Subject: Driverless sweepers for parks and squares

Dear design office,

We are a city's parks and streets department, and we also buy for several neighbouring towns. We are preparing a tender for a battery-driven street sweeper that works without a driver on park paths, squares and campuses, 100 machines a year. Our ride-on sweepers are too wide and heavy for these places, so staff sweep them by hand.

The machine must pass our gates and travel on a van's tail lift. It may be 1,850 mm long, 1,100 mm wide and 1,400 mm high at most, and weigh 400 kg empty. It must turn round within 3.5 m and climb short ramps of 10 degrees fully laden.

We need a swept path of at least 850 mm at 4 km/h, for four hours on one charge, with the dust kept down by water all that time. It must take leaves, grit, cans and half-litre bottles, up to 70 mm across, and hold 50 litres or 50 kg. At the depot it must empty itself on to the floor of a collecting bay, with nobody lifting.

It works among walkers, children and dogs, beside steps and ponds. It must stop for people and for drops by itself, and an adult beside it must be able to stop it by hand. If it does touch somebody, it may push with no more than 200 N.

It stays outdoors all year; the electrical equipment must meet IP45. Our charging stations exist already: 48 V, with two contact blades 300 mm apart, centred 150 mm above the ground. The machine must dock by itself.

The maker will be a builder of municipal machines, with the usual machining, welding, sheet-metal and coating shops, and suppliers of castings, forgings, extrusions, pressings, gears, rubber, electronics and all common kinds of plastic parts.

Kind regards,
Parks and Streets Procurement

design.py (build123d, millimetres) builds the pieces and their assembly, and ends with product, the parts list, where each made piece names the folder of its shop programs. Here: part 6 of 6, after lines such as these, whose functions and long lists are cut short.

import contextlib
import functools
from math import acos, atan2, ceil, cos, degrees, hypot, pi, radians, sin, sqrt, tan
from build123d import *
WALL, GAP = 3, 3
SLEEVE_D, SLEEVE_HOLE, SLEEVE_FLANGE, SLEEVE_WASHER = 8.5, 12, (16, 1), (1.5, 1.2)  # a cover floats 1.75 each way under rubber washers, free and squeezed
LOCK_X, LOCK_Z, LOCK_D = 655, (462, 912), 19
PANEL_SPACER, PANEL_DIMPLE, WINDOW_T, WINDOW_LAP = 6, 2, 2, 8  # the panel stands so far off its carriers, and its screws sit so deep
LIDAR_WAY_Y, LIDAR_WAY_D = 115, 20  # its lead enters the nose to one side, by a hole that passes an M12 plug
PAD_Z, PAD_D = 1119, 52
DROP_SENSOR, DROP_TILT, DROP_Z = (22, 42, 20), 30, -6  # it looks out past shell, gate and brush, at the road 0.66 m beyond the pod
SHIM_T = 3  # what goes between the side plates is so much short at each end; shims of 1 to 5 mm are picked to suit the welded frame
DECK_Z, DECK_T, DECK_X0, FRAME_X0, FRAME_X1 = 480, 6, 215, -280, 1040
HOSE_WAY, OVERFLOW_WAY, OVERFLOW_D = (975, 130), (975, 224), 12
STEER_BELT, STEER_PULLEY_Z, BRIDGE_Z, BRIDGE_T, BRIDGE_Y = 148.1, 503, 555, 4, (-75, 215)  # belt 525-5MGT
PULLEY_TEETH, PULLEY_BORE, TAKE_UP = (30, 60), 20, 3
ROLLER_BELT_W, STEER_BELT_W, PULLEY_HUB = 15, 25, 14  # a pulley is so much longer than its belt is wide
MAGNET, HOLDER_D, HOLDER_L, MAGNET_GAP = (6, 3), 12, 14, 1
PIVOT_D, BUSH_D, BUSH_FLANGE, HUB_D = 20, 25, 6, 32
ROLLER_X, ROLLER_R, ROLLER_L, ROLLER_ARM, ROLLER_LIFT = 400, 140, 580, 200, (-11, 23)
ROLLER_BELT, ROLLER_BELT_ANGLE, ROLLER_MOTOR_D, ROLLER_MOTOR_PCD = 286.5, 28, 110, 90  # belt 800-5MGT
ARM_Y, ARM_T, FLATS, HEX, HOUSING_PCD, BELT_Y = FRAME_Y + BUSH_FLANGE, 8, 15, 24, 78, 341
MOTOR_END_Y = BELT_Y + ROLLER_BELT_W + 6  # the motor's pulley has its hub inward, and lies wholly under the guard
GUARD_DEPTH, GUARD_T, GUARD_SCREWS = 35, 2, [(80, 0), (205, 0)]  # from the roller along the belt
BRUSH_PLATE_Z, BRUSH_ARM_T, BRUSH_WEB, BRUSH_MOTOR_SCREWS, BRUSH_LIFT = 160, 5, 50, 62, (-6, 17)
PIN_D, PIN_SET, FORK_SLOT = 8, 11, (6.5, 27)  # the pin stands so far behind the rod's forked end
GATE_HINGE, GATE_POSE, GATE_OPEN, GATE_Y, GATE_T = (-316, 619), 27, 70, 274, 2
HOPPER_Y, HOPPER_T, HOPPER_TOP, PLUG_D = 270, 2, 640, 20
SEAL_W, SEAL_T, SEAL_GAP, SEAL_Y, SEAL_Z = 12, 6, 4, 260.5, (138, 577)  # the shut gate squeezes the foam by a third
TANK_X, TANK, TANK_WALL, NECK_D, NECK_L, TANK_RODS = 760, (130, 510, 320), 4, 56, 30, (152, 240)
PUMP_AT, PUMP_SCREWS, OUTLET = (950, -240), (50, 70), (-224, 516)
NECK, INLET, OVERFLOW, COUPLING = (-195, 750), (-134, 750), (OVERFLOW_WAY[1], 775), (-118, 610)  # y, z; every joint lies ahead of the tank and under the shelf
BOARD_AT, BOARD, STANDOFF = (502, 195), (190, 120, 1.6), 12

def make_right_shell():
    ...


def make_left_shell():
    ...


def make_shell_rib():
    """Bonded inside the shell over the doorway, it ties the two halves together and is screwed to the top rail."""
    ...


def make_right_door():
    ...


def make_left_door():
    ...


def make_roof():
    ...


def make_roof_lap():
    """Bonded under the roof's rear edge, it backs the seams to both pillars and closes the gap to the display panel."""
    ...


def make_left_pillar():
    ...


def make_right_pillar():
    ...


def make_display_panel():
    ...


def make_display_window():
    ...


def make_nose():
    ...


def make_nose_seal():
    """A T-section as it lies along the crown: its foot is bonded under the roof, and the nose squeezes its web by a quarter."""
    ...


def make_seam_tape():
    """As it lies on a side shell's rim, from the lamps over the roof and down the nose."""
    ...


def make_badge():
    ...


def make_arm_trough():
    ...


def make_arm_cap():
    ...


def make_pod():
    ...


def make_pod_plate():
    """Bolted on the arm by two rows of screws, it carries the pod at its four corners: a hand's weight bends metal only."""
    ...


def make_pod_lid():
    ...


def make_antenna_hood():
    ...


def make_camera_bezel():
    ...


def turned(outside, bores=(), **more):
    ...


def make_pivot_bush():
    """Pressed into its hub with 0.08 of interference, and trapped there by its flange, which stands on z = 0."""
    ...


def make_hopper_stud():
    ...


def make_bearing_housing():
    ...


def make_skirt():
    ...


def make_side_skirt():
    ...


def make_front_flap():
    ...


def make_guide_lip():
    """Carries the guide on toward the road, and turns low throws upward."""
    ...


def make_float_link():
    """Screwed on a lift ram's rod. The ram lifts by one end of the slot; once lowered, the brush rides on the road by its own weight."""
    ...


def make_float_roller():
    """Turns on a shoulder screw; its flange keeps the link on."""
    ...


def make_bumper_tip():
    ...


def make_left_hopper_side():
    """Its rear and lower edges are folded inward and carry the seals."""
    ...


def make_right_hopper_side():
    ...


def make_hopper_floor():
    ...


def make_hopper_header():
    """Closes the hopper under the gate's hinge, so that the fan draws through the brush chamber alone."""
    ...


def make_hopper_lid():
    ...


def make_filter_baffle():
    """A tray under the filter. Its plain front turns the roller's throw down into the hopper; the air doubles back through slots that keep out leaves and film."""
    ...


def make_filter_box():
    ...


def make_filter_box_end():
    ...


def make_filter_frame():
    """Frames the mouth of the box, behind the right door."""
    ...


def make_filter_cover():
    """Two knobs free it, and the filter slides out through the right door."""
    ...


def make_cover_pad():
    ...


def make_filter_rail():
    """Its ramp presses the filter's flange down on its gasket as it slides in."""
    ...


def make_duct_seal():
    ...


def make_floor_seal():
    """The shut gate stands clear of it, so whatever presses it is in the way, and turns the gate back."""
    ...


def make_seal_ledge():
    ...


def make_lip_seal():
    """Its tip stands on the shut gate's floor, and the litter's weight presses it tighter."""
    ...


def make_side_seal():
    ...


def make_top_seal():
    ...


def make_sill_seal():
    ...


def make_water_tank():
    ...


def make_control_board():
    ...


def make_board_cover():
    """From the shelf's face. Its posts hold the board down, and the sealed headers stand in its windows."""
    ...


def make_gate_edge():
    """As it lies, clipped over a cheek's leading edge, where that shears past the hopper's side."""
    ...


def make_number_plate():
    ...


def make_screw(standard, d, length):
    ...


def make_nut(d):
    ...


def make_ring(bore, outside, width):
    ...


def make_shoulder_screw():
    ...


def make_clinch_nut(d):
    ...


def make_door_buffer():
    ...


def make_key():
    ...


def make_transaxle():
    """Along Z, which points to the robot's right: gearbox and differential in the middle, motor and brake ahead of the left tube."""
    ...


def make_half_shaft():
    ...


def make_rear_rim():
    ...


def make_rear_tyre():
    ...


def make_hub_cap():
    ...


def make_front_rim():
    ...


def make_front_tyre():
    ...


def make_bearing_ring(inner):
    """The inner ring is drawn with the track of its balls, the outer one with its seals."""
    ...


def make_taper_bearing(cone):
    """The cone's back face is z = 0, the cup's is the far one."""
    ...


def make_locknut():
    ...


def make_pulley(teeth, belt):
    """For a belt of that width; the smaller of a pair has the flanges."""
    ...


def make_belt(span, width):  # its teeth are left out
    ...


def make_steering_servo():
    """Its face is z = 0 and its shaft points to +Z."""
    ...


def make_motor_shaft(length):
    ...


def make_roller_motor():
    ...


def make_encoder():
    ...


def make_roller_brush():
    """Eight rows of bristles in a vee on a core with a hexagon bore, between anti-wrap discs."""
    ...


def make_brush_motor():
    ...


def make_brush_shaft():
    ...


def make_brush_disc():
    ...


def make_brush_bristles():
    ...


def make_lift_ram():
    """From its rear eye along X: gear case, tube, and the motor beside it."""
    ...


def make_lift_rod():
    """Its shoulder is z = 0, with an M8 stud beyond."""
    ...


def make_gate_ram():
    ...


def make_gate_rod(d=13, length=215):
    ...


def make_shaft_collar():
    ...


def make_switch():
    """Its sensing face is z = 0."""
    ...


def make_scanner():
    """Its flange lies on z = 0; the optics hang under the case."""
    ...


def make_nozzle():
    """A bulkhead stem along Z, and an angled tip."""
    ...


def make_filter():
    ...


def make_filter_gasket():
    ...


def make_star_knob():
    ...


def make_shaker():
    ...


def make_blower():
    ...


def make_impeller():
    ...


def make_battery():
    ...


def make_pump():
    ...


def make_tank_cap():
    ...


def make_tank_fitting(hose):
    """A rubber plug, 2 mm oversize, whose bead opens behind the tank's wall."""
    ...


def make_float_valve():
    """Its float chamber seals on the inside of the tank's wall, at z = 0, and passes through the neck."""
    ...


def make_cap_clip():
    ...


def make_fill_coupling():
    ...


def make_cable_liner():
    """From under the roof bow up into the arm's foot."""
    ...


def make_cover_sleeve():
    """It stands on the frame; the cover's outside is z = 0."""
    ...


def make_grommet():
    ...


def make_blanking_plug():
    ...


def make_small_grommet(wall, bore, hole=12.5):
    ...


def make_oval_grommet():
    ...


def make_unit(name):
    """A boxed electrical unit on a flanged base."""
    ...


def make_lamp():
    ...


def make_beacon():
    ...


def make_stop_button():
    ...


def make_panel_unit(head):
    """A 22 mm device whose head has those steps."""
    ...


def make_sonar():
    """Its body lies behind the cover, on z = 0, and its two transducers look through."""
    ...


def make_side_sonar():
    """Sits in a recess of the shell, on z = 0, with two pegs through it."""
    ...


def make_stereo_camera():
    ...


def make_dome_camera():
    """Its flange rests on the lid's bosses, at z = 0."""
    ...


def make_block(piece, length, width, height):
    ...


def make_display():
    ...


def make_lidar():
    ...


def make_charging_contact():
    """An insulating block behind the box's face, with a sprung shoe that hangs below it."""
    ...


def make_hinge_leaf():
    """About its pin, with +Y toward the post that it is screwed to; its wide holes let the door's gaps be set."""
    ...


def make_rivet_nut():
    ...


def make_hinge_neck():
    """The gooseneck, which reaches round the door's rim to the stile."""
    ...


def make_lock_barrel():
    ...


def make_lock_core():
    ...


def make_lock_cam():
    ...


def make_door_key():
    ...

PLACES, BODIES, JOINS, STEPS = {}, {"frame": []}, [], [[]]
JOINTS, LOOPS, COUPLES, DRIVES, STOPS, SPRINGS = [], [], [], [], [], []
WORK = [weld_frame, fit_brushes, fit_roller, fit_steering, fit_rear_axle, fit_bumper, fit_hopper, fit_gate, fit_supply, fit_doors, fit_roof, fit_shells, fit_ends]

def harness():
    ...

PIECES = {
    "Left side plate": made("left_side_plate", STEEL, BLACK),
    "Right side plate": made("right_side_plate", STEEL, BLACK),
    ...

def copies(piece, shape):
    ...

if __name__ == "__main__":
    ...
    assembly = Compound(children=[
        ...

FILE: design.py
        *copies("Bearing housing", make_bearing_housing()),  # Bearing housing
        *copies("Float link", make_float_link()),  # Float link
        *copies("Left hopper side", make_left_hopper_side()),  # Left hopper side
        *copies("Right hopper side", make_right_hopper_side()),  # Right hopper side
        *copies("Hopper floor", make_hopper_floor()),  # Hopper floor
        *copies("Hopper header", make_hopper_header()),  # Hopper header
        *copies("Hopper lid", make_hopper_lid()),  # Hopper lid
        *copies("Hopper stud", make_hopper_stud()),  # Hopper stud
        *copies("Seal ledge", make_seal_ledge()),  # Seal ledge
        *copies("Filter baffle", make_filter_baffle()),  # Filter baffle
        *copies("Filter box", make_filter_box()),  # Filter box
        *copies("Filter box end", make_filter_box_end()),  # Filter box end
        *copies("Filter frame", make_filter_frame()),  # Filter frame
        *copies("Filter rail", make_filter_rail()),  # Filter rail
        *copies("Filter cover", make_filter_cover()),  # Filter cover
        *copies("Pivot bush", make_pivot_bush()),  # Pivot bush
        *copies("Float roller", make_float_roller()),  # Float roller
        *copies("Skirt", make_skirt()),  # Skirt
        *copies("Side skirt", make_side_skirt()),  # Side skirt
        *copies("Side seal", make_side_seal()),  # Side seal
        *copies("Top seal", make_top_seal()),  # Top seal
        *copies("Sill seal", make_sill_seal()),  # Sill seal
        *copies("Lip seal", make_lip_seal()),  # Lip seal
        *copies("Duct seal", make_duct_seal()),  # Duct seal
        *copies("Cover pad", make_cover_pad()),  # Cover pad
        *copies("Front flap", make_front_flap()),  # Front flap
        *copies("Guide lip", make_guide_lip()),  # Guide lip
        *copies("Water tank", make_water_tank()),  # Water tank
        *copies("Control board", make_control_board()),  # Control board
        *copies("Number plate", make_number_plate()),  # Number plate
        *copies("Right shell", make_right_shell()),  # Right shell
        *copies("Left shell", make_left_shell()),  # Left shell
        *copies("Shell rib", make_shell_rib()),  # Shell rib
        *copies("Right door", make_right_door()),  # Right door
        *copies("Left door", make_left_door()),  # Left door
        *copies("Roof", make_roof()),  # Roof
        *copies("Roof lap", make_roof_lap()),  # Roof lap
        *copies("Left pillar", make_left_pillar()),  # Left pillar
        *copies("Right pillar", make_right_pillar()),  # Right pillar
        *copies("Display panel", make_display_panel()),  # Display panel
        *copies("Nose", make_nose()),  # Nose
        *copies("Display window", make_display_window()),  # Display window
        *copies("Badge", make_badge()),  # Badge
        *copies("Arm trough", make_arm_trough()),  # Arm trough
        *copies("Arm cap", make_arm_cap()),  # Arm cap
        *copies("Pod", make_pod()),  # Pod
        *copies("Pod lid", make_pod_lid()),  # Pod lid
        *copies("Pod plate", make_pod_plate()),  # Pod plate
        *copies("Antenna hood", make_antenna_hood()),  # Antenna hood
        *copies("Camera bezel", make_camera_bezel()),  # Camera bezel
        *copies("Board cover", make_board_cover()),  # Board cover
        *copies("Bumper tip", make_bumper_tip()),  # Bumper tip
        *copies("Transaxle", make_transaxle()),  # Transaxle
        *copies("Half shaft", make_half_shaft()),  # Half shaft
        *copies("Rear rim", make_rear_rim()),  # Rear rim
        *copies("Rear tyre", make_rear_tyre()),  # Rear tyre
        *copies("Hub cap", make_hub_cap()),  # Hub cap
        *copies("Hub washer", make_ring(10.5, 32, 6)),  # Hub washer
        *copies("Wide washer", make_ring(8.4, 28, 5)),  # Wide washer
        *copies("Shim washer", make_ring(8.4, HUB_D, SHIM_T)),  # Shim washer
        *copies("Front rim", make_front_rim()),  # Front rim
        *copies("Front tyre", make_front_tyre()),  # Front tyre
        *copies("Bearing inner ring", make_bearing_ring(True)),  # Bearing inner ring
        *copies("Bearing outer ring", make_bearing_ring(False)),  # Bearing outer ring
        *copies("Taper cone", make_taper_bearing(True)),  # Taper cone
        *copies("Taper cup", make_taper_bearing(False)),  # Taper cup
        *copies("Stem seal", make_ring(40, 62, 7)),  # Stem seal
        *copies("Locknut", make_locknut()),  # Locknut
        *copies("Key", make_key()),  # Key
        *copies("Small pulley", make_pulley(PULLEY_TEETH[0], ROLLER_BELT_W)),  # Small pulley
        *copies("Large pulley", make_pulley(PULLEY_TEETH[1], ROLLER_BELT_W)),  # Large pulley
        *copies("Servo pulley", make_pulley(PULLEY_TEETH[0], STEER_BELT_W)),  # Servo pulley
        *copies("Stem pulley", make_pulley(PULLEY_TEETH[1], STEER_BELT_W)),  # Stem pulley
        *copies("Steering belt", make_belt(STEER_BELT, STEER_BELT_W)),  # Steering belt
        *copies("Roller belt", make_belt(ROLLER_BELT, ROLLER_BELT_W)),  # Roller belt
        *copies("Guard spacer", make_ring(6.4, 12, GUARD_DEPTH)),  # Guard spacer
        *copies("Steering servo", make_steering_servo()),  # Steering servo
        *copies("Steering servo shaft", make_motor_shaft(BRIDGE_Z + BRIDGE_T - STEER_PULLEY_Z)),  # Steering servo shaft
        *copies("Steering encoder", make_encoder()),  # Steering encoder
        *copies("Encoder magnet", turned([MAGNET], lead=0)),  # Encoder magnet
        *copies("Roller brush", make_roller_brush()),  # Roller brush
        *copies("Roller motor", make_roller_motor()),  # Roller motor
        *copies("Roller motor shaft", make_motor_shaft(MOTOR_END_Y - ARM_Y)),  # Roller motor shaft
        *copies("Brush motor", make_brush_motor()),  # Brush motor
        *copies("Brush motor shaft", make_brush_shaft()),  # Brush motor shaft
        *copies("Brush disc", make_brush_disc()),  # Brush disc
        *copies("Brush bristles", make_brush_bristles()),  # Brush bristles
        *copies("Lift ram", make_lift_ram()),  # Lift ram
        *copies("Lift rod", make_lift_rod()),  # Lift rod
        *copies("Gate ram", make_gate_ram()),  # Gate ram
        *copies("Gate rod", make_gate_rod()),  # Gate rod
        *copies("Gate edge", make_gate_edge()),  # Gate edge
        *copies("Floor seal", make_floor_seal()),  # Floor seal
        *copies("Shoulder screw", make_shoulder_screw()),  # Shoulder screw
        *copies("Shaft collar", make_shaft_collar()),  # Shaft collar
        *copies("Bumper pin", turned([(PIN_D, PIVOT_D)], [(5, PIVOT_D)], start=-PIVOT_D / 2)),  # Bumper pin
        *copies("Bumper switch", make_switch()),  # Bumper switch
        *copies("Gate switch", make_switch()),  # Gate switch
        *copies("Switch nut", make_nut(12)),  # Switch nut
        *copies("Scanner", make_scanner()),  # Scanner
        *copies("Nozzle", make_nozzle()),  # Nozzle
        *copies("Filter", make_filter()),  # Filter
        *copies("Filter gasket", make_filter_gasket()),  # Filter gasket
        *copies("Star knob", make_star_knob()),  # Star knob
        *copies("Cover stop", make_ring(6.4, 10, SEAL_GAP)),  # Cover stop
        *copies("Shaker", make_shaker()),  # Shaker
        *copies("Blower", make_blower()),  # Blower
        *copies("Impeller", make_impeller()),  # Impeller
        *copies("Battery", make_battery()),  # Battery
        *copies("Pump", make_pump()),  # Pump
        *copies("Tank cap", make_tank_cap()),  # Tank cap
        *copies("Cap clip", make_cap_clip()),  # Cap clip
        *copies("Tank fitting", make_tank_fitting(8)),  # Tank fitting
        *copies("Overflow fitting", make_tank_fitting(OVERFLOW_D)),  # Overflow fitting
        *copies("Float valve", make_float_valve()),  # Float valve
        *copies("Valve nut", make_nut(12)),  # Valve nut
        *copies("Fill coupling", make_fill_coupling()),  # Fill coupling
        *copies("Cable liner", make_cable_liner()),  # Cable liner
        *copies("Door buffer", make_door_buffer()),  # Door buffer
        *copies("Nose seal", make_nose_seal()),  # Nose seal
        *copies("Seam tape", make_seam_tape()),  # Seam tape
        *copies("Grommet", make_grommet()),  # Grommet
        *copies("Blanking plug", make_blanking_plug()),  # Blanking plug
        *copies("Oval grommet", make_oval_grommet()),  # Oval grommet
        *copies("Hose grommet", make_small_grommet(DECK_T, 8.5)),  # Hose grommet
        *copies("Overflow grommet", make_small_grommet(DECK_T, OVERFLOW_D + 0.5, OVERFLOW_D + 4.5)),  # Overflow grommet
        *copies("Cover sleeve", make_cover_sleeve()),  # Cover sleeve
        *copies("Cover washer", make_ring(SLEEVE_D, SLEEVE_FLANGE[0], SLEEVE_WASHER[0])),  # Cover washer
        *copies("Foot sleeve", make_ring(6.4, 10, WALL)),  # Foot sleeve
        *copies("Small grommet", make_small_grommet(HOPPER_T, 4)),  # Small grommet
        *copies("Nose grommet", make_small_grommet(WALL, 6, LIDAR_WAY_D)),  # Nose grommet
        *copies("Isolator", make_unit("Isolator")),  # Isolator
        *copies("Main fuse", make_unit("Main fuse")),  # Main fuse
        *copies("Contactor", make_unit("Contactor")),  # Contactor
        *copies("Fuse block", make_unit("Fuse block")),  # Fuse block
        *copies("Traction driver", make_unit("Traction driver")),  # Traction driver
        *copies("Roller driver", make_unit("Roller driver")),  # Roller driver
        *copies("Brush driver", make_unit("Brush driver")),  # Brush driver
        *copies("Steering driver", make_unit("Steering driver")),  # Steering driver
        *copies("Converter 24 V", make_unit("Converter 24 V")),  # Converter 24 V
        *copies("Converter 12 V", make_unit("Converter 12 V")),  # Converter 12 V
        *copies("Computer", make_unit("Computer")),  # Computer
        *copies("Safety relay", make_unit("Safety relay")),  # Safety relay
        *copies("Charge guard", make_unit("Charge guard")),  # Charge guard
        *copies("Amber lamp", make_lamp()),  # Amber lamp
        *copies("Red lamp", make_lamp()),  # Red lamp
        *copies("White lamp", make_lamp()),  # White lamp
        *copies("Lamp nut", make_nut(12)),  # Lamp nut
        *copies("Beacon", make_beacon()),  # Beacon
        *copies("Stop button", make_stop_button()),  # Stop button
        *copies("Stop collar", make_ring(30.5, PAD_D + 6, 1)),  # Stop collar
        *copies("Stop button nut", make_ring(22, 30, 6)),  # Stop button nut
        *copies("Reset button", make_panel_unit([(28, 3), (18, 2)])),  # Reset button
        *copies("Sounder", make_panel_unit([(30, 10)])),  # Sounder
        *copies("Ring nut", make_ring(22, 30, 6)),  # Ring nut
        *copies("Sonar", make_sonar()),  # Sonar
        *copies("Safety sonar", make_sonar()),  # Safety sonar
        *copies("Side sonar", make_side_sonar()),  # Side sonar
        *copies("Stereo camera", make_stereo_camera()),  # Stereo camera
        *copies("Dome camera", make_dome_camera()),  # Dome camera
        *copies("Drop sensor", make_block("Drop sensor", *DROP_SENSOR)),  # Drop sensor
        *copies("Satellite antenna", make_block("Satellite antenna", 60, 60, 18)),  # Satellite antenna
        *copies("Display", make_display()),  # Display
        *copies("Lidar", make_lidar()),  # Lidar
        *copies("Charging contact", make_charging_contact()),  # Charging contact
        *copies("Hinge leaf", make_hinge_leaf()),  # Hinge leaf
        *copies("Hinge neck", make_hinge_neck()),  # Hinge neck
        *copies("Rivet nut", make_rivet_nut()),  # Rivet nut
        *copies("Lock barrel", make_lock_barrel()),  # Lock barrel
        *copies("Lock core", make_lock_core()),  # Lock core
        *copies("Door key", make_door_key()),  # Door key
        *copies("Lock cam", make_lock_cam()),  # Lock cam
        *copies("Lock nut", make_ring(LOCK_D, 25, 4)),  # Lock nut
        *copies("Panel spacer", make_ring(5.3, 12, PANEL_SPACER - PANEL_DIMPLE)),  # Panel spacer
        *copies("Clinch nut M3", make_clinch_nut(3)),  # Clinch nut M3
        *copies("Clinch nut M5", make_clinch_nut(5)),  # Clinch nut M5
        *copies("Clinch nut M6", make_clinch_nut(6)),  # Clinch nut M6
        *copies("Insert M5", turned([(6, 8)], [(5, 8)], start=-8, lead=0)),  # Insert M5
        *copies("Washer M6", make_ring(6.4, 12, 1.6)),  # Washer M6
        *copies("Standoff", make_ring(3, 4.2, STANDOFF)),  # Standoff
        *copies("Nut M10", make_nut(10)),  # Nut M10
        *copies("Nut M6", make_nut(6)),  # Nut M6
        *copies("Nut M8", make_nut(8)),  # Nut M8
        *copies("Tie rod", make_screw("ROD", 6, 340)),  # Tie rod
        *copies("Tapping screw", make_screw("TAPPING", 3.5, 13)),  # Tapping screw
        *copies("Long tapping screw", make_screw("TAPPING", 3.5, 19)),  # Long tapping screw
        *copies("Bolt M10x20", make_screw("ISO4017", 10, 20)),  # Bolt M10x20
        *copies("Bolt M10x25", make_screw("ISO4017", 10, 25)),  # Bolt M10x25
        *copies("Bolt M10x35", make_screw("ISO4017", 10, 35)),  # Bolt M10x35
        *copies("Bolt M8x20", make_screw("ISO4017", 8, 20)),  # Bolt M8x20
        *copies("Bolt M8x60", make_screw("ISO4017", 8, 60)),  # Bolt M8x60
        *copies("Button screw M3x8", make_screw("ISO7380", 3, 8)),  # Button screw M3x8
        *copies("Button screw M3x20", make_screw("ISO7380", 3, 20)),  # Button screw M3x20
        *copies("Button screw M4x10", make_screw("ISO7380", 4, 10)),  # Button screw M4x10
        *copies("Button screw M5x6", make_screw("ISO7380", 5, 6)),  # Button screw M5x6
        *copies("Button screw M5x10", make_screw("ISO7380", 5, 10)),  # Button screw M5x10
        *copies("Button screw M5x12", make_screw("ISO7380", 5, 12)),  # Button screw M5x12
        *copies("Button screw M5x16", make_screw("ISO7380", 5, 16)),  # Button screw M5x16
        *copies("Button screw M6x10", make_screw("ISO7380", 6, 10)),  # Button screw M6x10
        *copies("Button screw M6x16", make_screw("ISO7380", 6, 16)),  # Button screw M6x16
        *copies("Button screw M6x45", make_screw("ISO7380", 6, 45)),  # Button screw M6x45
        *copies("Cap screw M4x10", make_screw("ISO4762", 4, 10)),  # Cap screw M4x10
        *copies("Cap screw M4x25", make_screw("ISO4762", 4, 25)),  # Cap screw M4x25
        *copies("Cap screw M4x45", make_screw("ISO4762", 4, 45)),  # Cap screw M4x45
        *copies("Cap screw M4x8", make_screw("ISO4762", 4, 8)),  # Cap screw M4x8
        *copies("Cap screw M6x10", make_screw("ISO4762", 6, 10)),  # Cap screw M6x10
        *copies("Cap screw M6x12", make_screw("ISO4762", 6, 12)),  # Cap screw M6x12
        *copies("Cap screw M6x16", make_screw("ISO4762", 6, 16)),  # Cap screw M6x16
        *copies("Cap screw M6x25", make_screw("ISO4762", 6, 25)),  # Cap screw M6x25
        *copies("Cap screw M6x30", make_screw("ISO4762", 6, 30)),  # Cap screw M6x30
        *copies("Cap screw M8x16", make_screw("ISO4762", 8, 16)),  # Cap screw M8x16
        *copies("Cap screw M8x20", make_screw("ISO4762", 8, 20)),  # Cap screw M8x20
        *copies("Countersunk screw M6x16", make_screw("ISO10642", 6, 16)),  # Countersunk screw M6x16
        *copies("Countersunk screw M6x20", make_screw("ISO10642", 6, 20)),  # Countersunk screw M6x20
        *copies("Set screw M5x10", make_screw("ISO4026", 5, 10)),  # Set screw M5x10
    ])

    product = {
        "name": "Driverless street sweeper",
        "yearly": 100,
        "pieces": PIECES,
        "bodies": BODIES,
        "joins": JOINS,
        "joints": JOINTS,
        "stops": STOPS,
        "springs": SPRINGS,
        "bends": [["Lip seal-1", "Gate pan-1"]],
        "loops": LOOPS,
        "couples": COUPLES,
        "drives": DRIVES,
        "rolls": {"along": [1, 0, 0], "wheels": [["right wheel", "Rear tyre-1"], ["left wheel", "Rear tyre-2"], ["front wheel", "Front tyre-1"]]},
        # 48 V, 80 A: battery, isolator, main fuse, contactor, fuse block (16 mm2); the converters hang ahead of the contactor.
        #   So do the charging contacts (10 mm2), behind the charge guard's diode and fuse: off the dock their shoes are dead.
        #   Switched ways: traction driver (40 A, 6 mm2) to transaxle motor and encoder; roller driver (35 A, 4 mm2) to roller motor;
        #   brush driver (10 A, 1.5 mm2) to both brush motors; steering driver (10 A, 1.5 mm2) to servo, its brake and stem encoder; blower (7.5 A, 1 mm2), run by CAN.
        # 24 V, 15 A, from its converter, reaches the control board twice, and there each branch has its own fuse.
        #   Live (2 A): controller, and lamps, beacon and sounder (1 A each), which go on warning after a stop.
        #   Switched by the safety relay (10 A, 1.5 mm2): five actuators (3 A each; the board reads their current and position), pump and shaker (2 A each, gates driven at 12 V).
        #   Each supply's plug fits its own header only, and each actuator's is keyed by a blanked way.
        # The safety relay feeds the spring brake's coil (24 V, 1 A) on a lead of its own, and the safe-torque-off line through the traction, roller and brush drivers.
        #   Emergency stop: either stop button, either bumper switch or the computer's watchdog. It opens brake lead, torque-off line, contactor and switched rail,
        #   and latches until the reset button on the flank is pressed.
        #   Protective stop: the scanner's field ahead, or in reverse the safety sonar's 0.5 m behind. It opens brake lead and torque-off line only,
        #   and clears itself 2 s after the field is free. The relay picks the field by direction and speed; the scanner's second lead gives the computer its warning field.
        #   With anything in the warning field, and in reverse, it creeps at 0.3 m/s, and from that stops in 47 mm, inside the bumper's 60.
        #   Down slopes of more than 3 degrees, which the computer's inertial unit reports, it goes at 0.1 m/s.
        #   On the dock's last 0.5 m the sonar's short range holds, at 0.1 m/s and with the push limited to 150 N. Past 20 degrees of steering it slows, to 0.5 m/s at full lock.
        # The gate shuts behind sounder and beacon, with its rams' current held to 150 N at the lip; any of its three switch edges turns it back.
        #   When shut it presses none of them: the gate switch reports that, and the safety relay allows reverse only then.
        # 12 V, 20 A, from its converter: computer, which feeds and reads lidar, cameras, drop sensors, sonars, antenna and display.
        # CAN: computer, control board, battery, blower, and on through the four drivers.
        # Water: fill coupling, float valve, tank, pump, two nozzles, in pulses that average 4 l/h; the overflow vents the tank and spills under the deck.
        "cables": harness(),
        "order": STEPS[0],
        "carries": [{"on": ["Hopper floor-1"], "newtons": 500}, {"on": ["Water tank-1"], "newtons": 200}],
        # The covers only shed rain; IP45 holds for the electrics under them, which are sealed units and a varnished board under its own cover.
        # 2000 W is the peak. Sweeping on the level takes about 800 W, so 85% of the 3.84 kWh last 4 hours.
        "spec": {"grams": 320000, "volts": 48, "watts": 2000, "ip": 45, "run_hours": 4,
                 "flows": [{"of": "water", "bar": 0.03, "in": [TANK_X + TANK[0] / 2 + 18, *INLET], "out": [TANK_X + TANK[0] / 2 + 12, *OUTLET], "bore": 4}]},
        "show": [
            {"move": {"gate": -GATE_POSE}, "seconds": 0.7},
            {"move": {"roll": 700, "steering": 25, "roller": 1440, "right brush": 720, "left brush": 720, "fan": 2880}, "seconds": 2, "steady": True},
            {"move": {"roll": 1100, "steering": -40, "roller": 2160, "right brush": 1080, "left brush": 1080, "fan": 4320}, "seconds": 1, "steady": True},
            {"move": {"steering": 0, "roller lift": ROLLER_LIFT[1], "right brush lift": BRUSH_LIFT[1], "left brush lift": BRUSH_LIFT[1]}, "seconds": 0.7},
            {"move": {"roll": 500}, "seconds": 0.9},
            {"move": {"gate": GATE_OPEN - GATE_POSE}, "seconds": 1.3},
        ],
    }
